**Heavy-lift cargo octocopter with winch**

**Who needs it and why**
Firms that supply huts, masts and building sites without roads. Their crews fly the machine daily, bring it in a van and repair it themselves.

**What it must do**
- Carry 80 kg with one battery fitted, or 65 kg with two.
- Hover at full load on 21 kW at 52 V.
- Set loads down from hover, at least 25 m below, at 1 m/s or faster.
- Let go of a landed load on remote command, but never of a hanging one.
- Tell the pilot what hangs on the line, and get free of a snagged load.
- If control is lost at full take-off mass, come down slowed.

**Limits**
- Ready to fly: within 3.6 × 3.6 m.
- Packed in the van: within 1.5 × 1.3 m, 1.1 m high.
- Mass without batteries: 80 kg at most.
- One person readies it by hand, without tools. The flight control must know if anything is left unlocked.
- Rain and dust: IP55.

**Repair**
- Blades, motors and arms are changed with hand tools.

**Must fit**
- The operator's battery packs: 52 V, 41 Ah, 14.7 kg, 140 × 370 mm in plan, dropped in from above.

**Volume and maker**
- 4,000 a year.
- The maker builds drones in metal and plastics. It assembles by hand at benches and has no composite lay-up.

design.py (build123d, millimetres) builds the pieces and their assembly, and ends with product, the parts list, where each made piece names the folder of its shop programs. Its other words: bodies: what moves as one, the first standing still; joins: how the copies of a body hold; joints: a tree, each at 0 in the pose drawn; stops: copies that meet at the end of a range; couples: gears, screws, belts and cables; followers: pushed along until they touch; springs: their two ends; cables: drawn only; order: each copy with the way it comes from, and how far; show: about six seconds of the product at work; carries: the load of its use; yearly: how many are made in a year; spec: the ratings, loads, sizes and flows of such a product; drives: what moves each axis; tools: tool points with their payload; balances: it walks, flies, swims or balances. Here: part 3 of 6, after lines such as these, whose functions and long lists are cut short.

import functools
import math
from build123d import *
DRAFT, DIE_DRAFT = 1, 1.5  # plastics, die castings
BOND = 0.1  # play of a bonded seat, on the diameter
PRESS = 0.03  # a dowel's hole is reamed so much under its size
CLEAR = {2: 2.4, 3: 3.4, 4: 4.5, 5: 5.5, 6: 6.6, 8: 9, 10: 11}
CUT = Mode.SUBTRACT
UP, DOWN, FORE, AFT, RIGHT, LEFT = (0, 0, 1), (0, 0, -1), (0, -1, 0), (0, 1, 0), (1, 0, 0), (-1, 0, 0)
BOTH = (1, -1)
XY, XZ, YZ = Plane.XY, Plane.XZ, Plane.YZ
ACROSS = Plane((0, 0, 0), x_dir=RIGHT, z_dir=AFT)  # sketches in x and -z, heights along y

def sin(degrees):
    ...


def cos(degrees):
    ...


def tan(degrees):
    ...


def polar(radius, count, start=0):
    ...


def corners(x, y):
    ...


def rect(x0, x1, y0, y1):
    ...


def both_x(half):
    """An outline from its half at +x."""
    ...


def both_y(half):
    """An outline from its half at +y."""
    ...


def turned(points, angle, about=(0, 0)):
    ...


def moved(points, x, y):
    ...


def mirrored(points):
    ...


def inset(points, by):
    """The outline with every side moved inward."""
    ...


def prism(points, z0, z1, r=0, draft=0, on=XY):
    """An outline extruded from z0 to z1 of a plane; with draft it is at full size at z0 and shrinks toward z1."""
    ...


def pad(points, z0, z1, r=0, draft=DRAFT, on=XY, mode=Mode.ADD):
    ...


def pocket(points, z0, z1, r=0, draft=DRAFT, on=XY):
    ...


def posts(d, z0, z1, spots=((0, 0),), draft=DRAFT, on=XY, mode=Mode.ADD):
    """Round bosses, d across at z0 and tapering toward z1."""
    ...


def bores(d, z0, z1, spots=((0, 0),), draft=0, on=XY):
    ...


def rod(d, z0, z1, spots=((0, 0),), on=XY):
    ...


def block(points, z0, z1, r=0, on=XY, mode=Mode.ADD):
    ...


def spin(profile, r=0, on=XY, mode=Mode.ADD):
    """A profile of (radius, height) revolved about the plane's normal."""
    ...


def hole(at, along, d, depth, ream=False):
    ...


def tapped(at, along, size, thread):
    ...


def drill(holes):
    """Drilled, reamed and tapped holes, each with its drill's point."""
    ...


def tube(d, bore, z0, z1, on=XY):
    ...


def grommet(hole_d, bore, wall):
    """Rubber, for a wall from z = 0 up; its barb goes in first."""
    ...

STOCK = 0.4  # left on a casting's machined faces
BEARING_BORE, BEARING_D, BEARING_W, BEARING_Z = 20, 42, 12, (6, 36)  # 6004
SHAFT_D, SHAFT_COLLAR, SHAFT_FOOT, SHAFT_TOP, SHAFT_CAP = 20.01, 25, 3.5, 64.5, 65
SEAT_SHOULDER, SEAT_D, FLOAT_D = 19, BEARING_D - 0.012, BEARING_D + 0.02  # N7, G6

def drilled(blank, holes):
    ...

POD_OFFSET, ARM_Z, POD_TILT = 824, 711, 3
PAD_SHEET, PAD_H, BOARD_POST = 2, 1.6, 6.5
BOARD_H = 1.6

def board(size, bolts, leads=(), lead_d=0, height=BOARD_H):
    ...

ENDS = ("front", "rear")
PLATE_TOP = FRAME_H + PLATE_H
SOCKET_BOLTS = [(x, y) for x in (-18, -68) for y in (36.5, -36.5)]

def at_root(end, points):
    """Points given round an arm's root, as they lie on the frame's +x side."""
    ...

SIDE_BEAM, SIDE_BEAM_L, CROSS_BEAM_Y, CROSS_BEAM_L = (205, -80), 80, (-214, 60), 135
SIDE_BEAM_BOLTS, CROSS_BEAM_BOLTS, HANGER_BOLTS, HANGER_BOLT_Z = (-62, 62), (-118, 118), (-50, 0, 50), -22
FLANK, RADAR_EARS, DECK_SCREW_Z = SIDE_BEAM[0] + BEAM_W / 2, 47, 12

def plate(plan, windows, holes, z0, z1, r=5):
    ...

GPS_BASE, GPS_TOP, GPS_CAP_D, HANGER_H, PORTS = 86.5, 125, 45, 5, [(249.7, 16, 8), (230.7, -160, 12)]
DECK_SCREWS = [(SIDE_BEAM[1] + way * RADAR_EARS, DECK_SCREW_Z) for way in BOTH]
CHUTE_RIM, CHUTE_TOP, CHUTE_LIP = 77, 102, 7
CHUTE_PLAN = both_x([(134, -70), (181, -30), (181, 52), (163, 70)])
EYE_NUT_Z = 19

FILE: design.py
def make_eye_nut():
    """DIN 582, M8."""
    with BuildPart() as part:
        posts(20, 0, 10, draft=10)
        add(Plane((0, 0, EYE_NUT_Z), z_dir=RIGHT).location * Solid.make_torus(14, 4))
        bores(8, 0, 12)
    return part.part


def make_canopy():
    with BuildPart() as part:
        block(inset(CHUTE_PLAN, 15), 20, CHUTE_RIM + 8, 14)
    return part.part


# ---------------------------------------------------------------- landing gear: a loop lies in x (aft) and y (up its slope)
LEG_D, LEG_WALL, LEG_LEAN, FOOT_X, FOOT_Z = 35, 2, 13, 360, 22
LEG_BEND = 78
LEG_RISE = (ARM_Z - PLATE_TOP - FOOT_Z) / cos(LEG_LEAN)
LEG_TOP, LEG_FOOT = {"front": -228, "rear": 62}, {"front": -330, "rear": 405}
LEG_SHORT, LEG_SOCKET, LEG_BOLT = 16, 98, 78
BRACE_Z, BRACE_D, BRACE_WALL, BRACE_SHORT = {"front": 402, "rear": 317}, 30, 1.5, 26


def leg_plane(side):
    return Plane((side * FOOT_X, 0, FOOT_Z), x_dir=AFT, z_dir=(cos(LEG_LEAN), 0, side * sin(LEG_LEAN)))


def on_leg(end, down):
    """A point of the loop's centre line, so far down from the frame."""
    top = Vector(LEG_TOP[end], LEG_RISE)
    return top + (Vector(LEG_FOOT[end], 0) - top).normalized() * down


LEG_PATH = [tuple(on_leg("front", LEG_SHORT))[:2], (LEG_FOOT["front"], 0), (-147, 0), (-67, 102), (104, 102), (186, 0), (LEG_FOOT["rear"], 0),
    tuple(on_leg("rear", LEG_SHORT))[:2]]
LEG_HOLES = [hole(on_leg(end, LEG_BOLT) + Vector(0, 0, LEG_D / 2), DOWN, CLEAR[5], LEG_D + 1) for end in ENDS]


def make_leg_loop():
    with BuildPart() as part:
        with BuildLine() as path:
            FilletPolyline(*LEG_PATH, radius=LEG_BEND)
        with BuildSketch(Plane(on_leg("front", LEG_SHORT), z_dir=on_leg("front", 1) - on_leg("front", 0))):
            Circle(LEG_D / 2)
            Circle(LEG_D / 2 - LEG_WALL, mode=CUT)
        sweep(path=path.wire())
        drill(LEG_HOLES)
    return part.part


def bracket_plane(end, side):
    """z runs up the leg from where it meets the frame, x outward."""
    plane = leg_plane(side)
    top, below = (plane.from_local_coords(on_leg(end, down)) for down in (0, 1))
    return Plane(top, x_dir=plane.z_dir * side, z_dir=top - below)


BRACKET_H, BRACKET_W, BRACKET_DRAFT = 8, 22, 0.6


def on_bracket(end, side, points, drop=0):
    plane = bracket_plane(end, side)
    return [plane.to_local_coords(Vector(side * x, y, ARM_Z - PLATE_TOP - drop)) for x, y in at_root(end, points)]


def bracket_holes(end, side):
    tops, lows = (on_bracket(end, side, SOCKET_BOLTS, drop) for drop in (0, 1))
    cross = [hole((BRACKET_W, 0, -LEG_BOLT), LEFT, CLEAR[5], 2 * BRACKET_W + 1)]
    return [tapped(top, low - top, 6, 16) for top, low in zip(tops, lows)] + cross


def bracket_casting(end, side):
    with BuildPart() as part:
        plan = both_y([(-76, 38), (-71, 43), (-15, 43), (-10, 38), (-1, 18)])
        top, low = on_bracket(end, side, plan), on_bracket(end, side, inset(plan, 0.4))
        normal = Face(Wire.make_polygon(top)).normal_at()
        normal *= math.copysign(1, normal.Z)
        add(Solid.make_loft([Wire.make_polygon(top), Wire.make_polygon([p - Vector(0, 0, BRACKET_H / normal.Z) for p in low])], ruled=True))
        add(prism(corners(BRACKET_W + 0.2, BRACKET_W + 0.2), 20, -LEG_SOCKET, 20, BRACKET_DRAFT).split(Plane(top[0], z_dir=normal), Keep.BOTTOM))
        ribs = [(corners(2.6, BRACKET_W + 4), 8 - LEG_SOCKET, 0)]
        if end == "front":  # a flat face that steps down to a pad takes the place of the forward rib
            ribs = [(rect(-2.6, 2.6, 0, side * (BRACKET_W + 4)), 8 - LEG_SOCKET, 0), (rect(-12, 12, 0, -side * (BRACKET_W + 2.4)), 30 - LEG_SOCKET, 5),
                (rect(-9, 9, 0, -side * (BRACKET_W + 1.2)), 3 - LEG_SOCKET, 3)]
        for rib, foot, r in ribs:
            add(prism(rib, 20, foot, r, BRACKET_DRAFT).split(Plane(top[0], z_dir=normal), Keep.BOTTOM))
        bores(LEG_D + BOND - 2 * STOCK, -LEG_SOCKET, -LEG_SHORT - STOCK, draft=BRACKET_DRAFT)
        bores(38, 20, 3 - LEG_SHORT, draft=2)
    return part.part


def leg_bracket(end, side):
    with BuildPart() as part:
        add(bracket_casting(end, side))
        r = (LEG_D + BOND) / 2
        spin([(0, -LEG_SOCKET), (r + 0.6, -LEG_SOCKET), (r, 0.6 - LEG_SOCKET), (r, -LEG_SHORT), (0, -LEG_SHORT)], mode=CUT)
        drill(bracket_holes(end, side))
    return part.part


def make_front_right_bracket():
    return leg_bracket("front", 1)


def make_front_left_bracket():
    return leg_bracket("front", -1)


def make_rear_right_bracket():
    return leg_bracket("rear", 1)


def make_rear_left_bracket():
    return leg_bracket("rear", -1)


def tee_plane(end, side):
    """y runs up the leg, x inward toward the brace."""
    leg = bracket_plane(end, side)
    at = leg.origin - leg.z_dir * ((leg.origin.Z - BRACE_Z[end]) / leg.z_dir.Z)
    inward = Vector(-side, 0, 0)
    return Plane(at, x_dir=inward - leg.z_dir * inward.dot(leg.z_dir), z_dir=inward.cross(leg.z_dir))


TEE_L, TEE_REACH, TEE_GAP, TEE_EAR, TEE_SCREWS = 50, 80, 0.3, 8.5, [(24, -42), (24, 38), (-24, -42), (-24, 42)]
PEG_AT, PEG_D = 42, 6  # a peg of each half enters the brace


def brace_plane(end):
    """Along the brace, in its tee."""
    slope = abs(bracket_plane(end, 1).z_dir.X)
    return Plane((0, 0, 0), x_dir=UP, z_dir=(math.sqrt(1 - slope ** 2), slope, 0))


def tee_half(end, way):
    """The two halves clamp leg and brace; the screws pass through the one at +z."""
    with BuildPart() as part:
        brace = brace_plane(end)
        rod(LEG_D + 6, -TEE_L, TEE_L, on=ACROSS)
        for side in BOTH:
            rod(LEG_D + 8, side * (TEE_L - 16), side * (TEE_L - 4), on=ACROSS)
        rod(BRACE_D + 6, 0, TEE_REACH, on=brace)
        tip = brace.z_dir * (TEE_REACH - 12)
        pad([(10, -TEE_L), (29, -TEE_L + 2), (tip.X, tip.Y - 17), (tip.X - 8, tip.Y + 15), (29, TEE_L - 7), (10, TEE_L)], 0, way * 2.6)
        for x, y in TEE_SCREWS:
            pad(moved(corners(6.5, 4.2), x - math.copysign(2.3, x), y), 0, way * TEE_EAR, 3.5)
        bores(LEG_D, -TEE_L, TEE_L, on=ACROSS)
        bores(BRACE_D, BRACE_SHORT, TEE_REACH, on=brace)
        bores(BRACE_D - 3, 0, BRACE_SHORT, on=brace)
        posts(PEG_D, way * (BRACE_D / 2 + 1), way * (BRACE_D / 2 - 3), [tuple(brace.z_dir * PEG_AT)[:2]])
        bores(4 if way > 0 else 2.8, 0, way * TEE_EAR, TEE_SCREWS, 0.6)
        block(corners(100, 100), way * TEE_GAP, -way * 30, mode=CUT)
    return part.part


def make_front_tee_cap():
    return tee_half("front", 1)


def make_front_tee_base():
    return tee_half("front", -1)


def make_rear_tee_cap():
    return tee_half("rear", 1)


def make_rear_tee_base():
    return tee_half("rear", -1)


BRACE_HALF = {end: round(tee_plane(end, 1).origin.X - BRACE_SHORT - 0.05, 1) for end in ENDS}
BRACE_DRAINS, DRAIN_ANGLE = mirrored([(105, 0), (155, 0)]), 33


def brace_holes(end):
    x = round(tee_plane(end, 1).origin.X - PEG_AT, 1)
    inward = Vector(0, -sin(DRAIN_ANGLE), cos(DRAIN_ANGLE))
    drains = [hole(Vector(*at) - inward * BRACE_D / 2, inward, 4, BRACE_WALL + 1) for at in BRACE_DRAINS if end == "front"]
    return [hole((way * x, 0, BRACE_D / 2), DOWN, PEG_D + 0.5, BRACE_D + 1) for way in BOTH] + drains


def brace(end):
    return drilled(tube(BRACE_D, BRACE_D - 2 * BRACE_WALL, -BRACE_HALF[end], BRACE_HALF[end], YZ), brace_holes(end))


def make_front_brace():
    return brace("front")


def make_rear_brace():
    return brace("rear")


SHOE_W, SHOE_SOLE = 21, 21.35


def make_shoe():
    """Origin where the loop's bend starts; the heel points to -x."""
    with BuildPart() as part:
        rim = [(-(LEG_BEND + 1) * sin(a), LEG_BEND - (LEG_BEND + 1) * cos(a)) for a in (48, 36, 24, 12, 0)]
        body = prism([(30, -SHOE_SOLE), (-78, -SHOE_SOLE, 32), (-78, 14), *rim, (30, -1)], -SHOE_W, SHOE_W)
        add(body & prism([(-SHOE_SOLE, -SHOE_W, 18), (40, -SHOE_W), (40, SHOE_W), (-SHOE_SOLE, SHOE_W, 18)], -80, 40, on=YZ))
        add(Pos(0, LEG_BEND) * Solid.make_torus(LEG_BEND, LEG_D / 2) & prism(rect(-110, 0, -30, 60), -30, 30), mode=CUT)
        bores(LEG_D, 0, 31, on=YZ)
        bores(5, -SHOE_SOLE - 1, -6, [(-60, z) for z in (-9, 0, 9)], on=ACROSS)
    return part.part


def shoe_x(end):
    down = on_leg(end, 1) - on_leg(end, 0)
    turn = math.degrees(math.acos(-abs(down.X)))
    return LEG_FOOT[end] - math.copysign(LEG_BEND * tan(turn / 2), LEG_FOOT[end])


# ---------------------------------------------------------------- payload frame, at its height above the floor
PAYLOAD_Z, PAYLOAD_Y, PAYLOAD_W, SLEEVE_HOLE = 499, 93, 16, 10.2
PAYLOAD_PORTS = [(9.5, 9.5), (-9.5, -9.5)]
PAYLOAD_VOID = [(-12, 13.5), (-12, -4.5), (-4.5, -4.5), (-4.5, -13.5), (13.5, -13.5), (13.5, 4.5), (4.5, 4.5), (4.5, 13.5)]
TRAY_BOLTS, SADDLE_SCREWS, SADDLE_SCREW_Y, SADDLE_SCREW_Z = corners(69, PAYLOAD_Y), (-24, 24), 7.5, 2
PAYLOAD_HOLES = [tapped((way * FLANK, y, z), (-way, 0, 0), 6, 15) for way in BOTH for y, z in PAYLOAD_PORTS]
PAYLOAD_HOLES += [hole((x, 0, PAYLOAD_W), DOWN, SLEEVE_HOLE, 2 * PAYLOAD_W + 1) for x, _ in TRAY_BOLTS[:2]]
PAYLOAD_HOLES += [tapped((x + dx, -PAYLOAD_W, SADDLE_SCREW_Z), AFT, 4, 6) for x, _ in TRAY_BOLTS[:2] for dx in SADDLE_SCREWS]
PAYLOAD_HOLES += [tapped((x + dx, SADDLE_SCREW_Y, PAYLOAD_W), DOWN, 4, 6) for x, _ in TRAY_BOLTS[:2] for dx in SADDLE_SCREWS]
PAYLOAD_HOLES += [hole((way * (FLANK - 6), -PAYLOAD_W, SADDLE_SCREW_Z), AFT, 3, 5) for way in BOTH]


def make_payload_beam():
    with BuildPart() as part:
        block(corners(PAYLOAD_W, PAYLOAD_W), -FLANK, FLANK, 2, YZ)
        block(PAYLOAD_VOID, -FLANK, FLANK, 1, YZ, CUT)
        drill(PAYLOAD_HOLES)
    return part.part


def make_beam_sleeve():
    """Keeps the winch's bolt from crushing the beam."""
    return tube(10, 6.4, -PAYLOAD_W, PAYLOAD_W)


SADDLE_L, SADDLE_H, SADDLE_BEND, SADDLE_FOOT, SADDLE_BACK = 32, 2, 2, -4.5, 12


def make_beam_saddle():
    with BuildPart() as part:
        w, t = PAYLOAD_W, SADDLE_H
        block([(SADDLE_BACK, w + t), (-w - t, w + t, SADDLE_BEND + t), (-w - t, SADDLE_FOOT), (-w, SADDLE_FOOT), (-w, w, SADDLE_BEND),
            (SADDLE_BACK, w)], -SADDLE_L, SADDLE_L, on=YZ)
        bores(CLEAR[6], w, w + t)
        bores(CLEAR[4], w, w + t, [(x, SADDLE_SCREW_Y) for x in SADDLE_SCREWS])
        bores(CLEAR[4], -w, -w - t, [(x, -SADDLE_SCREW_Z) for x in SADDLE_SCREWS], on=ACROSS)
    return part.part


BAY_AT, BAY_W, BAY_L, BAY_H, BAY_WALL, BAY_DRAFT = (441, 14, 148), 82, 218, 250, 2.4, 0.6  # a pack drops in 11 mm clear of the rear arm
STRUT_Y, STRUT_Z, STRUT_L, BAY_PAD = (-112, 112), (200, 232), 40, 85
HANGER_PLAN = [(-150, ARM_Z + 28), (-10, ARM_Z + 28), (-10, 650), (118, 522), (146, 400), (146, 334), (-120, 334), (-120, 480), (-150, 650)]
HANGER_WINDOWS = [[(-128, 662), (-32, 662), (-100, 532)], [(-24, 632), (78, 532), (-78, 532)], [(14, 454), (66, 410), (66, 352), (-38, 352), (-38, 410)]]
HANGER_SCREWS = [(SIDE_BEAM[1] + y, ARM_Z + HANGER_BOLT_Z) for y in HANGER_BOLTS]
BEAM_END_SCREWS = [(way * (y - PAYLOAD_Y), PAYLOAD_Z + z) for way in BOTH for y, z in PAYLOAD_PORTS]
STRUT_BOLTS = [(BAY_AT[1] + y, BAY_AT[2] + z) for y in STRUT_Y for z in STRUT_Z]
HANGER_HOLES = [(CLEAR[6], HANGER_SCREWS + BEAM_END_SCREWS + STRUT_BOLTS)]
HANGER_TAPS = [tapped((y, ARM_Z + z, HANGER_H), DOWN, 4, HANGER_H + 2) for y, z in DECK_SCREWS]


def make_hanger():
    with BuildPart() as part:
        plate(HANGER_PLAN, HANGER_WINDOWS, HANGER_HOLES, 0, HANGER_H, 8)
        drill(HANGER_TAPS)
    return part.part


STRUT_SPAN = BAY_AT[0] - BAY_PAD - FLANK - HANGER_H
STRUT_PLAN = [(0, 186), (STRUT_SPAN, 190), (STRUT_SPAN, 242), (0, 262)]
STRUT_WEBS = (STRUT_Z[0] + 6.5, STRUT_Z[1] - 6.5)  # they bear the bolts' clamping
STRUT_VOIDS = [[*inset(STRUT_PLAN, 3)[:2], (STRUT_SPAN - 3, STRUT_WEBS[0] - 1.5), (3, STRUT_WEBS[0] - 1.5)],
    rect(3, STRUT_SPAN - 3, STRUT_WEBS[0] + 1.5, STRUT_WEBS[1] - 1.5),
    [(3, STRUT_WEBS[1] + 1.5), (STRUT_SPAN - 3, STRUT_WEBS[1] + 1.5), *inset(STRUT_PLAN, 3)[2:]]]
STRUT_HOLES = [hole((0, z, 0), RIGHT, CLEAR[6], STRUT_SPAN + 1) for z in STRUT_Z]


def make_bay_strut():
    with BuildPart() as part:
        plate(STRUT_PLAN, STRUT_VOIDS, [], -STRUT_L / 2, STRUT_L / 2, 1)
        drill(STRUT_HOLES)
    return part.part


# the bay: origin under the middle of its floor, the frame's side at -x
BAY_PANEL, PANEL_W = BAY_L - 13, 42
BAY_PLAN = both_x([(PANEL_W, -BAY_PANEL), (PANEL_W + 2, -BAY_L), (BAY_W - 26, -BAY_L), (BAY_W, 30 - BAY_L), (BAY_W, BAY_L - 30), (BAY_W - 26, BAY_L),
    (PANEL_W + 2, BAY_L), (PANEL_W, BAY_PANEL)])
BAY_RIM = both_y([(-BAY_W - 2, BAY_L - 29), (24 - BAY_W, BAY_L + 2), (BAY_W - 22, BAY_L + 2), (BAY_W + 15, BAY_L - 32)])
GUIDE_SCREWS, GUIDE_SEAT = [(x, z) for x in (-26, 26) for z in (160, 225)], BAY_PANEL + 4
SOCKET_SCREWS = [(y, 204) for y in (-44, 44)]
BAY_WINDOWS = {way: [rect(side * y0, side * y1, z0, z1) for side in BOTH for y0, y1 in spans for z0, z1 in ((30, 98), (118, 180))]
    for way, spans in ((1, [(12, 172)]), (-1, [(12, 82), (142, 172)]))}
BAY_RIBS = [y + way * (STRUT_L / 2 + 2) for y in STRUT_Y for way in BOTH]  # they bring the pack's weight from the floor to the struts


def make_bay():
    with BuildPart() as part:
        pad(BAY_PLAN, BAY_H, 0, 0, BAY_DRAFT)
        add(prism(BAY_RIM, BAY_H, BAY_H - 4, 4) & prism(both_x([(BAY_L + 3, BAY_H), (BAY_L + 3, BAY_H - 3), (BAY_L - 20, BAY_H - 3.5)]), -99, 99,
            on=YZ) & prism(both_x([(99, BAY_H), (99, BAY_H - 3), (BAY_W - 5, BAY_H - 3.5)]), -230, 230, on=XZ))
        for way in BOTH:
            wall, face = way * (BAY_PANEL - 4), way * (BAY_L - 3.5)
            add([prism(rect(-PANEL_W - 5, PANEL_W + 5, -z - 1.2, -z + 1.2), wall, face, draft=DRAFT, on=ACROSS) for z in (1.2, 18, 38, 58, 153, 192, 238)])
            add([prism(rect(x - 1.2, x + 1.2, -238, -58), wall, way * (BAY_L - 7), draft=DRAFT, on=ACROSS) for x in (-34, 34)])
            posts(10, wall, way * GUIDE_SEAT, [(x, -z) for x, z in GUIDE_SCREWS], on=ACROSS)
        add([prism(rect(y - 1.2, y + 1.2, 10, BAY_H - 2), BAY_W - 4, BAY_W + 3, draft=DRAFT, on=YZ) for y in (-180, 0, 180)])
        add([prism(rect(y - STRUT_L / 2 - 2, y + STRUT_L / 2 + 2, 186, BAY_H - 2), 3 - BAY_W, -BAY_PAD, draft=DRAFT, on=YZ) for y in STRUT_Y])
        taper = prism([(6 - BAY_W, 0), (-BAY_W, 0), (-BAY_W - 20, 170), (-BAY_W - 20, BAY_H), (6 - BAY_W, BAY_H)], -BAY_L, BAY_L, on=XZ)
        add([prism(rect(y - 1.6, y + 1.6, 8, BAY_H - 2.5), 4 - BAY_W, -BAY_W - 21, draft=DRAFT, on=YZ) & taper for y in BAY_RIBS])
        posts(9, 3 - BAY_W, -BAY_PAD - 4, SOCKET_SCREWS, on=YZ)
        pocket(inset(BAY_PLAN, BAY_WALL), BAY_H, 3, 0, BAY_DRAFT)
        for way in BOTH:
            pocket(rect(-30, 30, -151, -63), way * BAY_L, way * (BAY_PANEL - 8), 2, on=ACROSS)
            bores(CLEAR[4], way * BAY_L, way * (BAY_PANEL - 8), [(x, -z) for x, z in GUIDE_SCREWS], on=ACROSS)
            add([prism(window, way * (BAY_W + 1), way * (BAY_W - 6), 8, DRAFT, YZ) for window in BAY_WINDOWS[way]], mode=CUT)
            block(rect(-52, 52, way * 14, way * 170), 0, 3, 10, mode=CUT)
        pocket(rect(-36, 36, 216, BAY_H + 5), -BAY_PAD - 1, 6 - BAY_W, 3, on=YZ)
        bores(CLEAR[6] + 0.2, -BAY_PAD, 6 - BAY_W, [(y, z) for y in STRUT_Y for z in STRUT_Z], on=YZ)
        bores(3.3, -BAY_PAD - 4, 6 - BAY_W, SOCKET_SCREWS, on=YZ)
    return part.part


GUIDE_FACE, GUIDE_BACK, GUIDE_TOP = BAY_PANEL - 16, BAY_PANEL - 5, 268
GUIDE_PLAN = both_x([(32, 62), (32, 120), (41, 128), (41, 150), (37, 158), (37, 232), (41, 238), (50, 240), (50, 248), (41, 254), (41, GUIDE_TOP - 8), (36, GUIDE_TOP),
    (16, GUIDE_TOP), (14, GUIDE_TOP - 8)])
GUIDE_WALL, GUIDE_GROOVE, CATCH_SCREW, CATCH_W, CATCH_BARB = 2.4, 0.8, 199, 10, (39, 50.5)  # the barb's heights count from the screw


def catch_slot():
    return rect(-CATCH_W - 1, CATCH_W + 1, 7 - GUIDE_TOP, 12 - GUIDE_TOP)


def make_bay_guide():
    """Leads the pack down; two humps centre it."""
    with BuildPart() as part:
        plan = [(x, -z) for x, z in GUIDE_PLAN]
        pad(plan, GUIDE_BACK, GUIDE_FACE, 0, on=ACROSS)
        pocket(inset(plan, 2.2), GUIDE_BACK, GUIDE_FACE + GUIDE_WALL, 0, on=ACROSS)
        add([prism(rect(x - 1, x + 1, -GUIDE_TOP + 9, -63), GUIDE_FACE + 1, GUIDE_BACK - 1, draft=DRAFT, on=ACROSS) for x in (-18, 18)])
        add([prism(rect(-31, 31, -z - 1, -z + 1), GUIDE_FACE + 1, GUIDE_BACK - 2, draft=DRAFT, on=ACROSS) for z in (135, 190)])
        for x, z in GUIDE_SCREWS:
            posts(8.4, GUIDE_FACE + 1, BAY_PANEL - BAY_WALL - (BAY_H - z + 4) * tan(BAY_DRAFT), [(x, -z)], on=ACROSS)
        bores(3.4, BAY_PANEL, GUIDE_FACE, [(x, -z) for x, z in GUIDE_SCREWS], 0.6, ACROSS)
        bores(7.6, GUIDE_FACE, GUIDE_FACE + GUIDE_GROOVE, [(x, -z) for x, z in GUIDE_SCREWS], 20, ACROSS)
        pocket(rect(-9, 9, -212, -152), GUIDE_FACE, GUIDE_FACE + GUIDE_GROOVE, 1, 20, ACROSS)
        for way in BOTH:
            for z in (239, 247):
                block(rect(way * 21, way * 36, -z - 5, -z), GUIDE_FACE, GUIDE_FACE + GUIDE_WALL, 1, ACROSS, CUT)
        bores(3.2, GUIDE_FACE, GUIDE_FACE + GUIDE_WALL, [(0, -CATCH_SCREW)], on=ACROSS)
        block(rect(-CATCH_W - 0.5, CATCH_W + 0.5, 1 - CATCH_SCREW - CATCH_BARB[0], -0.3 - CATCH_SCREW - CATCH_BARB[1]), GUIDE_FACE,
            GUIDE_FACE + GUIDE_WALL, on=ACROSS, mode=CUT)
        pocket(catch_slot(), GUIDE_BACK, GUIDE_FACE + GUIDE_WALL, on=ACROSS)
        for z in (140, 228):
            add(Solid.make_cylinder(7, 20, Plane((-10, GUIDE_FACE + 3.5, z), z_dir=RIGHT)) & prism(rect(-10, 10, -z - 9, -z + 9), GUIDE_FACE + 0.5,
                GUIDE_FACE - 5, draft=3, on=ACROSS))
        add([prism(rect(x - 2.5, x + 2.5, -z - 7, -z + 7), GUIDE_FACE, GUIDE_FACE + 3, on=ACROSS) for x in (-9, 9) for z in (76, 98, 118)], mode=CUT)
        bores(7, GUIDE_FACE, GUIDE_FACE + 3, [(0, -72)], on=ACROSS)
    return part.part


def make_pack_catch():
    """A spring arm behind the guide's face. Its barb stands 3 mm into the pack's notch and bears on its window; a thumb on the tip frees it."""
    with BuildPart() as part:
        low, high = CATCH_BARB
        pad(rect(-CATCH_W, CATCH_W, CATCH_SCREW - GUIDE_TOP - 3, 6), 0, GUIDE_WALL, 2, on=ACROSS)
        posts(7, 1, 7.5, on=ACROSS)
        barb = prism([(0, low), (-9, low), (-9, low + 2), (-GUIDE_WALL, high - 1), (-GUIDE_WALL, high), (0, high)], -CATCH_W, CATCH_W, on=YZ)
        ribs = [rect(x - 1, x + 1, -high, -low - 1) for x in (-7, 0, 7)]
        for plan in (rect(0.5 - CATCH_W, CATCH_W - 0.5, -low - 2.4, -low), *ribs):
            add(barb & prism(plan, 0, -9, draft=DRAFT, on=ACROSS))
        bores(2.3, 0, 7.5, on=ACROSS)
    return part.part


def make_pack_socket():
    with BuildPart() as part:
        back = -BAY_PAD - 4
        block([(back - 26, 186), (back, 186), (back, 218), (15 - BAY_W, 218), (15 - BAY_W, BAY_H), (back - 26, BAY_H)], -33, 33, 2, XZ)
        block(rect(-50, 50, 196, 212), back - 4, back, 4, YZ)
        bores(CLEAR[4], back - 4, back, SOCKET_SCREWS, on=YZ)
    return part.part


def make_socket_pins():
    with BuildPart() as part:
        block(moved(corners(17, 27), -93, 0), BAY_H, BAY_H + 1.5, 3)
        for x, y, d, high in [(x, y, 11, 17) for x in (-102, -84) for y in (-13, 13)] + [(-93, y, 5, 26) for y in (-24, 24)]:
            spin([(0, 0), (d / 2, 0), (d / 2, high - d * 0.6), (d / 5, high), (0, high)], on=Plane((x, y, BAY_H + 1)))
    return part.part


# ---------------------------------------------------------------- winch: origin where the rope meets the capstan
WINCH_Z, ROPE_D, ROPE_TRAVEL = 385, 5, 30000
TRAY_TOP, TRAY_LOW, TRAY_WALL, TRAY_PLAN = PAYLOAD_Z - PAYLOAD_W - WINCH_Z, 69, 3, corners(86, 109)
SENSOR_Y, SENSOR_W, WINCH_TOP = 15, 38, 71
SENSOR_TOP = TRAY_TOP - TRAY_WALL
SENSOR_BOLTS, SENSOR_SCREWS = moved(corners(27, 27), 0, SENSOR_Y), moved(polar(27, 4), 0, SENSOR_Y)
DRIVER_Y = (-62, 77)
DRIVER_BOARD, DRIVER_BOARD_BOLTS = (124, 36), [(-53, -7.5), (53, -7.5)]
DRIVER_LEADS = {"plus": (-56.5, 12.5), "minus": (-56.5, 3), "U": (-11, 5.5), "V": (17.5, 5.5), "W": (46, 5.5)}
DRIVER_JUMPERS = {"plus through": (-58, -14.7), "minus through": (-53, -14.7)}
DRIVER_SOCKETS = {name: (-25 + 10 * k, -13.7) for k, name in enumerate(("signal", "through", "sensor", "dock", "encoder", "brake", "second brake"))}
DRIVER_BOLTS = [(x, y + math.copysign(dy, -y)) for y in DRIVER_Y for x, dy in DRIVER_BOARD_BOLTS]
TRAY_HOLES = [tapped((x, y, TRAY_TOP), DOWN, 6, 13) for x, y in TRAY_BOLTS] + [tapped((x, y, SENSOR_TOP - PAD_H), UP, 3, 7.5) for x, y in DRIVER_BOLTS]
TRAY_COVER_SCREWS, TRAY_COVER_H, TRAY_DUCT = mirrored([(79, -30), (79, 45)]), 1.5, (62, SENSOR_Y)
TRAY_DUCT_D, TRAY_RIBS, TRAY_RIB_H, SENSOR_BOSS = 18, (-13.5, 13.5), 20, 8
# notched beside a screw head of the housing, which must not touch the cover
TRAY_OPENING = moved([(46, 54), (-46, 54), (-46, -54), (50, -54), (50, -36, 1.5), (46, -36, 1.5)], 0, SENSOR_Y + 2)
TRAY_HOLES += [tapped((x, y, TRAY_LOW), UP, 4, 9) for x, y in TRAY_COVER_SCREWS]


def winch_tray_casting():
    with BuildPart() as part:
        pad(TRAY_PLAN, TRAY_LOW, TRAY_TOP, 14, DIE_DRAFT)
        pocket(inset(TRAY_PLAN, 2.2), TRAY_LOW, SENSOR_TOP, 12, DIE_DRAFT)
        posts(11, SENSOR_TOP + 1, TRAY_TOP - 20, TRAY_BOLTS, 2)
        bores(4, TRAY_TOP, TRAY_TOP - 12, TRAY_BOLTS, 2)
        for x, y in TRAY_COVER_SCREWS:
            way = math.copysign(1, x)
            pad([(x - way * 4.3, y - 4.3, 3.5), (way * 84.8, y - 4.3), (way * 84.8, y + 4.3), (x - way * 4.3, y + 4.3, 3.5)], SENSOR_TOP + 1, TRAY_LOW)
        posts(8, TRAY_TOP - 1, TRAY_TOP + 8, DRIVER_BOLTS, 5)
        posts(BOARD_POST, SENSOR_TOP + 1, SENSOR_TOP - PAD_H, DRIVER_BOLTS, 3)
        # a grid of ribs leads the sensor's four screws to the walls and the beams
        root, crest, beam = TRAY_TOP - 1, TRAY_TOP + TRAY_RIB_H, PAYLOAD_Y - PAYLOAD_W - 3
        arch = prism(both_x([(84, root), (84, TRAY_TOP + 4), (40, crest)]), -60, 60, on=XZ)
        add([prism(rect(-84, 84, SENSOR_Y + y - 2.2, SENSOR_Y + y + 2.2), root, crest, draft=DIE_DRAFT) & arch for y in (*TRAY_RIBS, -40, 40)])
        add([prism(rect(x - 2.2, x + 2.2, -beam, beam), root, crest, draft=DIE_DRAFT) & prism(both_x([(beam, root), (beam, TRAY_TOP + 3), (50, crest)]),
            -20, 20, on=YZ) for x in TRAY_RIBS])
        for angle in range(0, 360, 90):
            pad(moved(turned(rect(24.5, 29.5, -14, 14), angle), 0, SENSOR_Y), root, TRAY_TOP + SENSOR_BOSS, draft=DIE_DRAFT)
        posts(13, root, TRAY_TOP + SENSOR_BOSS, SENSOR_SCREWS, 3)
        bores(CLEAR[5], SENSOR_TOP, TRAY_TOP + SENSOR_BOSS, SENSOR_SCREWS, -2)
        bores(TRAY_DUCT_D, SENSOR_TOP, TRAY_TOP, [TRAY_DUCT])
    return part.part


def make_winch_tray():
    with BuildPart() as part:
        add(winch_tray_casting())
        drill(TRAY_HOLES)
    return part.part


def make_winch_board():
    with BuildPart() as part:
        add(board(DRIVER_BOARD, DRIVER_BOARD_BOLTS, list(DRIVER_LEADS.values()), 4.4))
        bores(2, 0, BOARD_H, list(DRIVER_JUMPERS.values()))
    return part.part


def make_winch_pad():
    return board(DRIVER_BOARD, (), DRIVER_BOARD_BOLTS, BOARD_POST + 0.5, PAD_SHEET)


def make_tray_cover():
    with BuildPart() as part:
        plate(TRAY_PLAN, [], [(CLEAR[4], TRAY_COVER_SCREWS), (TRAY_DUCT_D, mirrored([TRAY_DUCT]))], 0, TRAY_COVER_H, 14)
        block(TRAY_OPENING, 0, TRAY_COVER_H, 5, mode=CUT)
    return part.part


SEAL_H, SEAL_PLAN, SENSOR_PLAN = 6, inset(TRAY_OPENING, -4), moved(corners(SENSOR_W, SENSOR_W), 0, SENSOR_Y)


def make_tray_seal():
    """Foam: it shuts the cover's opening round the sensor, and lets that move."""
    with BuildPart() as part:
        plate(SEAL_PLAN, [SENSOR_PLAN], [], 0, SEAL_H, 8)
    return part.part


def make_tray_grommet():
    return grommet(TRAY_DUCT_D, 14, TRAY_WALL)


def make_cover_grommet():
    return grommet(TRAY_DUCT_D, 14, TRAY_COVER_H)


SENSOR_TAPS = [tapped((x, y, SENSOR_TOP), DOWN, 5, 12) for x, y in SENSOR_SCREWS]


def make_force_sensor():
    with BuildPart() as part:
        block(SENSOR_PLAN, WINCH_TOP, SENSOR_TOP, 8)
        bores(CLEAR[5], WINCH_TOP, SENSOR_TOP, SENSOR_BOLTS)
        bores(10, WINCH_TOP + 8, SENSOR_TOP, SENSOR_BOLTS)
        drill(SENSOR_TAPS)
    return part.part


# the two halves of the housing are drawn in y and z
CAPSTAN_R, CAPSTAN_RIM, CAPSTAN_W, CAPSTAN_HUB, OUTPUT_D = 40, 44, 20, 29, 20
CAPSTAN_AT = (CAPSTAN_R + ROPE_D / 2, 0)
HALF_W, HALF_WALL, WINCH_FOOT = 42, 2.6, -148
# The rope runs five times over the capstan's V grooves and back round a grooved idler, whose grooves lie between them and lead it on to the next:
# nothing slides sideways, in hoisting or in lowering. The loaded groove lies over the dock.
GROOVES, GROOVE_PITCH = 5, 7.5
CAPSTAN_GROOVES = [k * GROOVE_PITCH for k in range(GROOVES)]
IDLER_GROOVES = [x + GROOVE_PITCH / 2 for x in CAPSTAN_GROOVES]
IDLER_AT, IDLER_R, IDLER_RIM, IDLER_LOW, IDLER_HIGH = (38, -77), 25.5, 30, -0.5, 38
AXLE_END_D, AXLE_END_L, AXLE_D, AXLE_BOSS, AXLE_SEATS = 12, 10, 25, 22, {-1: -22, 1: IDLER_HIGH + 0.2}
HALF_PLAN = [(-54, WINCH_FOOT), (44, WINCH_FOOT), (95, -40), (95, 36), (62, WINCH_TOP), (-32, WINCH_TOP), (-32, -50, 0), (-54, -83)]
HALF_BOLTS = [(-27, 66), (90.5, 34), (90.5, -38), (41, -143), (-49, -143), (-28, -52)]
HALF_DOWELS, HALF_DOWEL_D, GEARBOX_PILOT = [(59, 66), (-49, -85)], 4, 50  # both bores are cut from the dowel holes
HALF_CORNERS = (135, 25, -15, -60, -135, 165, 67, 165)  # the way from each bolt and dowel to its corner
GEARBOX_BOLTS, DOCK_SCREWS = moved(corners(33, 33), *CAPSTAN_AT), corners(26, 26)
DRUM_AT, CAGE_X, CAGE_PLATE_H = (100, -63), 59, 3
CAGE_POSTS = [(88, 20), (16, -50), (46, -122)]
COIL_LEAD, DOCK_LEAD, ROPE_GAP = (46, -14), (46, 12), 9
PANE_Y, PANE_PLAN, PANE_H, PANE_SCREWS = -32, rect(-31, 31, -46, 58), 1.5, mirrored([(26.5, -39), (26.5, 46)])  # a clear pane, taken off to reeve the rope

ROPE_EXIT, GUIDE_X, GUIDE_POSTS = (-40, -117), 66, [(-34, -100), (-34, -134)]


def half_holes(side):
    holes = [tapped((x, y, WINCH_TOP), DOWN, 5, 12) for x, y in SENSOR_BOLTS if x * side > 0] + [tapped((x, y, WINCH_FOOT), UP, 4, 9)
        for x, y in DOCK_SCREWS if x * side > 0]
    holes += [tapped((x, PANE_Y, z), AFT, 3, 6) for x, z in PANE_SCREWS if x * side > 0]
    holes += [hole((0, y, z), (side, 0, 0), HALF_DOWEL_D + side * PRESS, 7, ream=True) for y, z in HALF_DOWELS]
    holes += [hole((AXLE_SEATS[side], *IDLER_AT), (side, 0, 0), AXLE_END_D, AXLE_END_L + 1.5, ream=True)]
    if side < 0:
        return holes + [tapped((0, y, z), LEFT, 4, 12) for y, z in HALF_BOLTS] + [tapped((-HALF_W, y, z), RIGHT, 5, 12) for y, z in GEARBOX_BOLTS]
    return holes + [tapped((CAGE_X - CAGE_PLATE_H, y, z), LEFT, 4, 10) for y, z in CAGE_POSTS] + [tapped((GUIDE_X, y, z), LEFT, 4, 10)
        for y, z in GUIDE_POSTS] + [hole((HALF_W, *ROPE_EXIT), LEFT, 12, 4)]


def half_notches(side):
    """The front window, and the hole for the rope."""
    return [prism(rect(-40, -28, -42, 54), 0, side * 22, draft=3, on=YZ), prism(rect(-ROPE_GAP, ROPE_GAP, WINCH_FOOT - 2, WINCH_FOOT + 5), 0, side * ROPE_GAP, draft=1, on=YZ)]


def half_casting(side):
    with BuildPart() as part:
        wall = side * (HALF_W - HALF_WALL)
        pad(HALF_PLAN, 0, side * HALF_W, 6, 0.6, YZ)
        pocket(inset(HALF_PLAN, HALF_WALL), 0, wall, 4, DRAFT, YZ)
        for (y, z), toward in zip(HALF_BOLTS + HALF_DOWELS, HALF_CORNERS):
            r = 4.7 if side > 0 else 4
            boss = moved(turned([(-r, -r, r - 0.2), (14, -r), (14, r), (-r, r, r - 0.2)], toward), y, z)
            add(prism(boss, wall + side, 0, 0, 0.6, YZ) & prism(inset(HALF_PLAN, 1), 0, side * HALF_W, 5, 0.6, YZ))
        for y in {y for _, y in SENSOR_BOLTS}:
            pad(rect(y - 5, y + 5, WINCH_TOP - 18, WINCH_TOP - 1), wall + side, side * 21, 2, DRAFT, YZ)
        for y in {y for _, y in DOCK_SCREWS}:
            pad(rect(y - 4.3, y + 4.3, WINCH_FOOT + 1, WINCH_FOOT + 14), wall + side, side * 21, 2, DRAFT, YZ)
        for z in {z for _, z in PANE_SCREWS}:
            pad(rect(PANE_Y + 1, PANE_Y + 10.5, z - 3.5, z + 3.5), wall + side, side * 23, 1, DRAFT, YZ)
        add(half_notches(side), mode=CUT)
        posts(AXLE_D + 1 if side > 0 else AXLE_BOSS, wall + side, AXLE_SEATS[side], [IDLER_AT], 2, YZ)
        if side < 0:
            posts(10, wall - 1, 17 - HALF_W, GEARBOX_BOLTS, 2, YZ)
            bores(GEARBOX_PILOT - 2 * STOCK, wall, -HALF_W, [CAPSTAN_AT], on=YZ)
            bores(2.9, 0, -8, HALF_BOLTS, DRAFT, YZ)
        else:
            bores(5.6, 0, HALF_W, HALF_BOLTS, 0.7, YZ)
            posts(50, wall + 1, CAPSTAN_HUB, [CAPSTAN_AT], 2, YZ)
            posts(48, HALF_W - 1, HALF_W + 3, [CAPSTAN_AT], 20, YZ)
            bores(BEARING_D - 2 * STOCK, CAPSTAN_HUB, CAPSTAN_HUB + BEARING_W - STOCK, [CAPSTAN_AT], DRAFT, YZ)
            bores(34, CAPSTAN_HUB, CAPSTAN_HUB + BEARING_W + 1, [CAPSTAN_AT], DRAFT, YZ)
            posts(9.4, HALF_W - 1, CAGE_X - CAGE_PLATE_H, CAGE_POSTS, 2, YZ)
            posts(9.8, HALF_W - 1, GUIDE_X, GUIDE_POSTS, DIE_DRAFT, YZ)
            posts(AXLE_BOSS, HALF_W - 1, CAGE_X - CAGE_PLATE_H - 1, [IDLER_AT], 2, YZ)
        bores(AXLE_END_D - 1.5, AXLE_SEATS[side], AXLE_SEATS[side] + side * (AXLE_END_L + 3 - 2 * side), [IDLER_AT], 2, YZ)
    return part.part


def make_left_housing():
    with BuildPart() as part:
        add(half_casting(-1))
        r = GEARBOX_PILOT / 2 + 0.02
        spin([(0, 0), (r + 0.6, 0), (r, 0.6), (r, HALF_WALL + 1), (0, HALF_WALL + 1)], on=Plane((-HALF_W, *CAPSTAN_AT), z_dir=RIGHT), mode=CUT)
        drill(half_holes(-1))
    return part.part


FLOAT_DEPTH = BEARING_W + 0.3  # the outboard bearing floats, and the half slides off it


def make_right_housing():
    with BuildPart() as part:
        add(half_casting(1))
        spin([(0, 0), (FLOAT_D / 2 + 0.6, 0), (FLOAT_D / 2, 0.6), (FLOAT_D / 2, FLOAT_DEPTH), (0, FLOAT_DEPTH)],
            on=Plane((CAPSTAN_HUB, *CAPSTAN_AT), z_dir=RIGHT), mode=CUT)
        drill(half_holes(1))
    return part.part


def make_winch_pane():
    with BuildPart() as part:
        plate(PANE_PLAN, [], [(CLEAR[3], PANE_SCREWS)], 0, PANE_H, 4)
    return part.part


# capstan and hoist motor: z runs along their axis toward +x
# 17 radians of wrap in 45 degree grooves, at a friction of 0.3 in the wedge, turn the reel's 23 N into 4 kN of grip
KEY_W, KEY_L, KEY_FLOOR, KEYWAY_TOP = 6, 45, 6.5, 12.8
CAPSTAN_MID, GROOVE_ANGLE, GROOVE_FLOOR = CAPSTAN_GROOVES[-1] / 2, 45, CAPSTAN_R - 1
CAPSTAN_HIGH, CAPSTAN_LOW = CAPSTAN_MID + CAPSTAN_W, CAPSTAN_MID - CAPSTAN_W
GROOVE_HALF = {r: ROPE_D / 2 / cos(GROOVE_ANGLE / 2) + (r - CAPSTAN_AT[0]) * tan(GROOVE_ANGLE / 2) for r in (CAPSTAN_RIM, GROOVE_FLOOR)}
CAPSTAN_BORE = [(OUTPUT_D / 2 + 0.5, CAPSTAN_HUB), (OUTPUT_D / 2, CAPSTAN_HUB - 0.5), (OUTPUT_D / 2, -CAPSTAN_HUB)]


def capstan_casting():
    with BuildPart() as part:
        mid, hub = CAPSTAN_MID, CAPSTAN_HUB
        spin([(8.5, mid), (9.1, hub), (13.4, hub), (15.8, hub - 3), (16.2, mid + 2, 1.5), (CAPSTAN_R - 3.6, mid + 2, 1.5), (CAPSTAN_R - 3, CAPSTAN_HIGH),
            (CAPSTAN_RIM + 0.3, CAPSTAN_HIGH), (CAPSTAN_RIM + 0.8, mid), (CAPSTAN_RIM + 0.3, CAPSTAN_LOW), (CAPSTAN_R - 3, CAPSTAN_LOW),
            (CAPSTAN_R - 3.6, mid - 2, 1.5), (16.6, mid - 2, 1.5), (15.6, 3 - hub), (13.4, -hub), (9.6, -hub)])
    return part.part


def make_capstan():
    with BuildPart() as part:
        add(capstan_casting())
        spin(rect(CAPSTAN_RIM, CAPSTAN_RIM + 2, CAPSTAN_LOW, CAPSTAN_HIGH), mode=CUT)
        for z in CAPSTAN_GROOVES:
            spin(moved(both_y(list(GROOVE_HALF.items())), 0, z), mode=CUT)
        spin([(0, CAPSTAN_HUB), *CAPSTAN_BORE, (0, -CAPSTAN_HUB)], mode=CUT)
        block(rect(0, KEYWAY_TOP, -KEY_W / 2, KEY_W / 2), -CAPSTAN_HUB, CAPSTAN_HUB, mode=CUT)
    return part.part


IDLER_GROOVE_W = 5.5


def idler_seat(end, way):
    return [(SEAT_D / 2 + 0.5, end), (SEAT_D / 2, end + way * 0.5), (SEAT_D / 2, end + way * BEARING_W), (SEAT_SHOULDER, end + way * BEARING_W)]


def make_idler():
    """It runs on two 6004 bearings, which take up to 4 kN from the rope's ten legs."""
    with BuildPart() as part:
        spin([(IDLER_RIM, IDLER_LOW), (IDLER_RIM, IDLER_HIGH), *idler_seat(IDLER_HIGH, -1), *idler_seat(IDLER_LOW, 1)[::-1]])
        with BuildSketch(XZ):
            with Locations([(IDLER_RIM, z) for z in IDLER_GROOVES]):
                SlotOverall(2 * (IDLER_RIM - IDLER_R), IDLER_GROOVE_W)
        revolve(axis=Axis.Z, mode=CUT)
    return part.part


def axle_end(d, shoulder, way):
    return [(d / 2 - 0.5, shoulder + way * AXLE_END_L), (d / 2, shoulder + way * (AXLE_END_L - 0.5)), (d / 2, shoulder)]


# pressed into the left half; the bearings' inner rings and the right half slide on
AXLE_SEAT_R, AXLE_SHOULDER = BEARING_BORE / 2 - 0.005, IDLER_HIGH - 0.2
AXLE_RIGHT = [*axle_end(AXLE_END_D - 0.03, AXLE_SHOULDER, 1), (AXLE_SEAT_R - 0.5, AXLE_SHOULDER), (AXLE_SEAT_R, AXLE_SHOULDER - 0.5), (AXLE_SEAT_R, IDLER_LOW),
    (AXLE_D / 2, IDLER_LOW)]
AXLE_LEFT = [*axle_end(AXLE_END_D + PRESS, AXLE_SEATS[-1], -1), (AXLE_D / 2, AXLE_SEATS[-1])]


def make_idler_axle():
    with BuildPart() as part:
        spin([(0, AXLE_RIGHT[0][1]), *AXLE_RIGHT, *AXLE_LEFT[::-1], (0, AXLE_LEFT[0][1])])
    return part.part


def make_key():
    """DIN 6885 A 6 x 6 x 45."""
    with BuildPart() as part:
        block(corners(KEY_W / 2, KEY_L / 2), KEY_FLOOR, KEY_FLOOR + KEY_W, 2.9, YZ)
    return part.part


GEAR_RATIO, GEARBOX_BACK, HOIST_END, HOIST_FINS, INPUT_D = 25, -68, -108, -118, 10
HOIST_BOLTS = moved(GEARBOX_BOLTS, -CAPSTAN_AT[0], 0)
HOIST_STATOR_D, HOIST_STACK, BRAKE_Z, HOIST_FLANGE = 76, (-89, -72), (-105, -94), 5
HOIST_SEAT = [(HOIST_STATOR_D / 2 + 0.6, GEARBOX_BACK), (HOIST_STATOR_D / 2 + 0.05, GEARBOX_BACK - 0.6), (HOIST_STATOR_D / 2 + 0.05, HOIST_STACK[0]),
    (HOIST_STATOR_D / 2 - 3, HOIST_STACK[0])]
HOIST_LEADS, HOIST_LEAD_D, INPUT_FLAT = (0, 29), 13, 4.5
# the brake is centred in a bore that is cut with the stator's seat, and held by three screws
BRAKE_D, BRAKE_PILOT, BRAKE_SCREWS, BRAKE_HEADS = 63, BRAKE_Z[0] + 3, polar(26, 3, 30), BRAKE_Z[0] + 6
BRAKE_SEAT = [(BRAKE_D / 2 + 0.52, BRAKE_PILOT), (BRAKE_D / 2 + 0.02, BRAKE_PILOT - 0.5), (BRAKE_D / 2 + 0.02, BRAKE_Z[0]), (BRAKE_D / 2 - 2, BRAKE_Z[0])]
BRAKE_TAPS = [tapped((x, y, BRAKE_Z[0]), DOWN, 3, 7.5) for x, y in BRAKE_SCREWS]


def make_gearbox_case():
    with BuildPart() as part:
        rod(GEARBOX_PILOT, -HALF_W, HALF_WALL - HALF_W)
        block(corners(39, 39), -HALF_W - 7, -HALF_W, 8)
        rod(80, GEARBOX_BACK, -HALF_W)
        spin(rect(39.3, 41, -56.5, -55.5), mode=CUT)  # the seam between its two stages
        block(corners(39, 39), GEARBOX_BACK, GEARBOX_BACK + 5, 8)
        rod(11, GEARBOX_BACK, -HALF_W, HOIST_BOLTS)
        rod(HOIST_STATOR_D, GEARBOX_BACK - 2, GEARBOX_BACK)
        bores(CLEAR[5], GEARBOX_BACK, -HALF_W, HOIST_BOLTS)
        bores(26.06, -54, 0)
        bores(INPUT_D + 0.06, GEARBOX_BACK - 2, -54)
    return part.part


def make_gearbox_output():
    with BuildPart() as part:
        spin([(0, -53.95), (13, -53.95), (13, -CAPSTAN_HUB), (9.99, -CAPSTAN_HUB), (9.99, CAPSTAN_HUB), (SHAFT_D / 2, CAPSTAN_HUB), (SHAFT_D / 2, 40),
            (9.5, 40.5), (0, 40.5)])
        block(corners(KEY_W / 2, KEY_L / 2), KEY_FLOOR, OUTPUT_D, 2.9, YZ, CUT)
    return part.part


def make_gearbox_input():
    with BuildPart() as part:
        rod(INPUT_D, HOIST_STACK[1], -54.5)
        add(flatted(INPUT_D, INPUT_FLAT, BRAKE_Z[0] + 1, HOIST_STACK[1]))
    return part.part


def hoist_case_casting():
    with BuildPart() as part:
        r, floor = HOIST_STATOR_D / 2, BRAKE_Z[0]
        spin([(0, HOIST_END), (r + 2, HOIST_END, 2), (r + 3.4, GEARBOX_BACK), (r - 0.4, GEARBOX_BACK), (r - 0.8, HOIST_STACK[0] + STOCK),
            (r - 1.6, HOIST_STACK[0] + STOCK), (r - 2, BRAKE_PILOT), (BRAKE_D / 2 - 0.3, BRAKE_PILOT), (BRAKE_D / 2 - 0.5, floor), (0, floor)])
        posts(7, HOIST_END + 1, HOIST_FINS + 1, BRAKE_SCREWS, 2)
        bores(HOIST_LEAD_D + 1.4, floor, BRAKE_PILOT, [HOIST_LEADS])
        with PolarLocations(0, 4, 45):
            add(prism(rect(r + 1.5, 53, -6.5, 6.5), GEARBOX_BACK, GEARBOX_BACK - HOIST_FLANGE, 3, 3))
        add([prism(rect(x - 1.2, x + 1.2, -half, min(half, 20 if abs(x) < 10 else half)), HOIST_END + 1, HOIST_FINS, draft=2)
            for x in range(-32, 33, 8) for half in [round(math.sqrt(37 ** 2 - x ** 2))]])
        bores(CLEAR[5] + 0.5, GEARBOX_BACK, GEARBOX_BACK - HOIST_FLANGE, HOIST_BOLTS, 3)
        bores(HOIST_LEAD_D, floor, HOIST_END, [HOIST_LEADS])
    return part.part


def make_hoist_case():
    with BuildPart() as part:
        add(hoist_case_casting())
        spin([(0, GEARBOX_BACK), *HOIST_SEAT, (0, HOIST_STACK[0])], mode=CUT)
        spin([(0, BRAKE_PILOT), *BRAKE_SEAT, (0, BRAKE_Z[0])], mode=CUT)
        drill(BRAKE_TAPS)
    return part.part


def make_hoist_stator():
    with BuildPart() as part:
        add(tube(HOIST_STATOR_D, 43, *HOIST_STACK))
        add(tube(69, 46, HOIST_STACK[0] - 3.5, HOIST_STACK[1] + 1.5))
    return part.part


def on_input(d, z0, z1):
    """Its bore has the input shaft's flat."""
    with BuildPart() as part:
        rod(d, z0, z1)
        add(flatted(INPUT_D + 0.05, INPUT_FLAT + 0.03, z0, z1), mode=CUT)
    return part.part


def make_hoist_rotor():
    return on_input(42, *HOIST_STACK)


def make_hoist_grommet():
    return grommet(HOIST_LEAD_D, 10.6, BRAKE_Z[0] - HOIST_END)


def make_brake_coil():
    with BuildPart() as part:
        rod(BRAKE_D, *BRAKE_Z)
        bores(CLEAR[3], *BRAKE_Z, BRAKE_SCREWS)
        bores(6.2, BRAKE_HEADS, BRAKE_Z[1], BRAKE_SCREWS)
        bores(12, *BRAKE_Z)
        bores(40.2, BRAKE_Z[1] - 5.1, BRAKE_Z[1])
        bores(HOIST_LEAD_D + 2, *BRAKE_Z, [HOIST_LEADS])
    return part.part


def make_brake_disc():
    return on_input(40, BRAKE_Z[1] - 5, BRAKE_Z[1])


# storage drum and its cage: z runs along their axis toward +x
DRUM_MID, DRUM_W, DRUM_R, DRUM_FLANGE, DRUM_HUB, DRUM_SHAFT, DRUM_FLAT, COIL_R = 108, 42, 66, 100, 8, 10, 4, 88
# Of the rope's 34 m, 2.5 are reeved, 30 are paid out and 1.5 stay on the drum as dead turns. Its end is tucked through a hole in the flange:
# to shed a snagged load the winch is run on past its range, and the rope pulls out and falls.
ROPE_END = (DRUM_R + ROPE_D / 2 + 1, 0)
CAGE_END, CAGE_R, CAGE_TAPER, CAGE_WALL, CAGE_FOOT = 159, 119, 4, 2.4, 146
CAGE_SCREWS, REEL_SCREWS = polar(CAGE_R + 4.5, 4, 45), polar(34, 4, 45)
CAGE_WINDOWS = [rect(y0, y1, 78, 144) for y0, y1 in ((12, 72), (-72, -12))]


def flatted(d, flat, z0, z1):
    return Solid.make_cylinder(d / 2, z1 - z0, Plane((0, 0, z0))) & prism(rect(-d, flat, -d, d), z0, z1)


def make_drum_half():
    with BuildPart() as part:
        spin([(0, 0), (DRUM_R - 1, 0), (DRUM_R, DRUM_W - 2.4), (DRUM_FLANGE, DRUM_W - 2), (DRUM_FLANGE, DRUM_W), (DRUM_R - 2, DRUM_W),
            (DRUM_R - 3, 2.2), (9, 2.2), (8.8, DRUM_HUB), (0, DRUM_HUB)])
        with PolarLocations(0, 6):
            add(prism(rect(8, DRUM_R - 1.5, -1, 1), 1, DRUM_HUB - 1, draft=DRAFT))
        bores(24, 0, 2.2, polar(42, 6, 30))
        bores(ROPE_D - 0.2, DRUM_W - 3, DRUM_W, [ROPE_END])
        add(flatted(DRUM_SHAFT + 0.1, DRUM_FLAT + 0.05, 0, DRUM_HUB), mode=CUT)
    return part.part


def make_drum_washer():
    """ISO 7093, M5."""
    return tube(15, 5.3, 0, 1.2)


def make_rope_coil():
    with BuildPart() as part:
        w, turns = DRUM_W - 2.5, 15
        step = 2 * w / turns
        crests = [p for k in range(turns) for p in ((COIL_R - 2, k * step - w), (COIL_R, (k + 0.3) * step - w), (COIL_R, (k + 0.7) * step - w))]
        spin([(DRUM_R - 1, 0), (DRUM_R, -w), *crests, (COIL_R - 2, w), (DRUM_R, w)])
    return part.part


CAGE_TAPS = [tapped((x, y, CAGE_PLATE_H), DOWN, 3, CAGE_PLATE_H + 2) for x, y in CAGE_SCREWS]


def make_cage_plate():
    with BuildPart() as part:
        rod(2 * CAGE_R, 0, CAGE_PLATE_H)
        with PolarLocations(0, 4, 45):
            add(prism(rect(CAGE_R - 8, CAGE_R + 11, -7, 7), 0, CAGE_PLATE_H, 4))
        for window in ([(8, 60), (8, -98), (62, -78), (98, -18), (92, 42), (50, 88)], [(-26, 70), (-66, 66), (-66, -34), (-10, -70), (-10, 56)]):
            block(window, 0, CAGE_PLATE_H, 8, mode=CUT)
        bores(CLEAR[4], 0, CAGE_PLATE_H, moved(CAGE_POSTS, -DRUM_AT[0], -DRUM_AT[1]))
        drill(CAGE_TAPS)
    return part.part


def cage_windows(quarter):
    return [Rot(0, 0, 90 * quarter) * prism(window, CAGE_R + 1, 75, 6, DRAFT, YZ) for window in CAGE_WINDOWS]


def make_drum_cage():
    with BuildPart() as part:
        posts(2 * CAGE_R, CAGE_X, CAGE_END, draft=CAGE_TAPER)
        with PolarLocations(0, 4, 45):
            add(prism(rect(CAGE_R - 2, CAGE_R + 10, -6, 6), CAGE_X, CAGE_X + 3, 3))
        with PolarLocations(0, 4):
            add(prism([(CAGE_R - 2, CAGE_X), (CAGE_R + 3, CAGE_X), (CAGE_R - 4.5, CAGE_END - 1), (CAGE_R - 9, CAGE_END - 1)], -2, 2,
                on=XZ) & prism(rect(100, 130, -1.9, 1.9), CAGE_X, CAGE_END, draft=0.55))
        pad(rect(-2.2, 2.2, -CAGE_R - 9, 2 - CAGE_R), CAGE_X, CAGE_X + 15)
        pad(rect(-2, 2, -CAGE_R - 3, 8 - CAGE_R), CAGE_FOOT, CAGE_END - 1)
        bores(2 * (CAGE_R - CAGE_WALL), CAGE_X, CAGE_END - 3, draft=CAGE_TAPER)
        add([window for k in range(4) for window in cage_windows(k)], mode=CUT)
        with PolarLocations(0, 6):
            add(prism([(52, -18), (92, -38), (100, 0), (92, 38), (52, 18)], CAGE_END - 3, CAGE_END, 6), mode=CUT)
        bores(24.2, CAGE_END - 3, CAGE_END)
        bores(CLEAR[4], CAGE_END - 3, CAGE_END, REEL_SCREWS)
        bores(CLEAR[3], CAGE_X, CAGE_X + 3, CAGE_SCREWS)
    return part.part


REEL_TAPS = [tapped((x, y, CAGE_END), UP, 4, 9) for x, y in REEL_SCREWS]
REEL_SHAFT_TAP = tapped((0, 0, DRUM_MID - DRUM_HUB + 0.5), UP, 5, 13)


def make_reel_motor():
    with BuildPart() as part:
        spin([(0, CAGE_END - 3), (12, CAGE_END - 3), (12, CAGE_END), (32, CAGE_END), (32, 178), (29, 180), (29, 192), (26, 195), (0, 195)])
        for z in (168, 172):  # the seams of its gear stages
            spin(rect(31.4, 33, z, z + 0.8), mode=CUT)
        rod(10, CAGE_END, CAGE_END + 6, REEL_SCREWS)
        block(rect(-7, 7, 26, 42), 174, 188, 3)
        bores(16.06, CAGE_END - 3, 180)
        drill(REEL_TAPS)
    return part.part


def make_reel_shaft():
    with BuildPart() as part:
        rod(16, DRUM_MID + DRUM_HUB, 179.95)
        add(flatted(DRUM_SHAFT, DRUM_FLAT, DRUM_MID - DRUM_HUB + 0.5, DRUM_MID + DRUM_HUB))
        drill([REEL_SHAFT_TAP])
    return part.part


PULLEY_R, PULLEY_RIM, PULLEY_W, PULLEY_PIN, GUIDE_END, GUIDE_GAP, GUIDE_H = 8, 11, 5, 5, 116, 5.3, 9
PULLEY_AT = (98, ROPE_EXIT[0] + PULLEY_R + ROPE_D / 2, ROPE_EXIT[1])
PULLEY_PROFILE = [(PULLEY_RIM, PULLEY_W), (PULLEY_RIM, 3.6), (PULLEY_R, 1.5), (PULLEY_R, -1.5), (PULLEY_RIM, -3.6), (PULLEY_RIM, -PULLEY_W)]
GUIDE_HOLES = [hole((GUIDE_X, y, z), RIGHT, CLEAR[4], 5)
    for y, z in GUIDE_POSTS] + [hole((GUIDE_X, *ROPE_EXIT), RIGHT, 8, 6),
    hole(Vector(PULLEY_AT) + Vector(0, 0, GUIDE_H), DOWN, PULLEY_PIN - 2 * PRESS, 2 * GUIDE_H + 2, ream=True)]
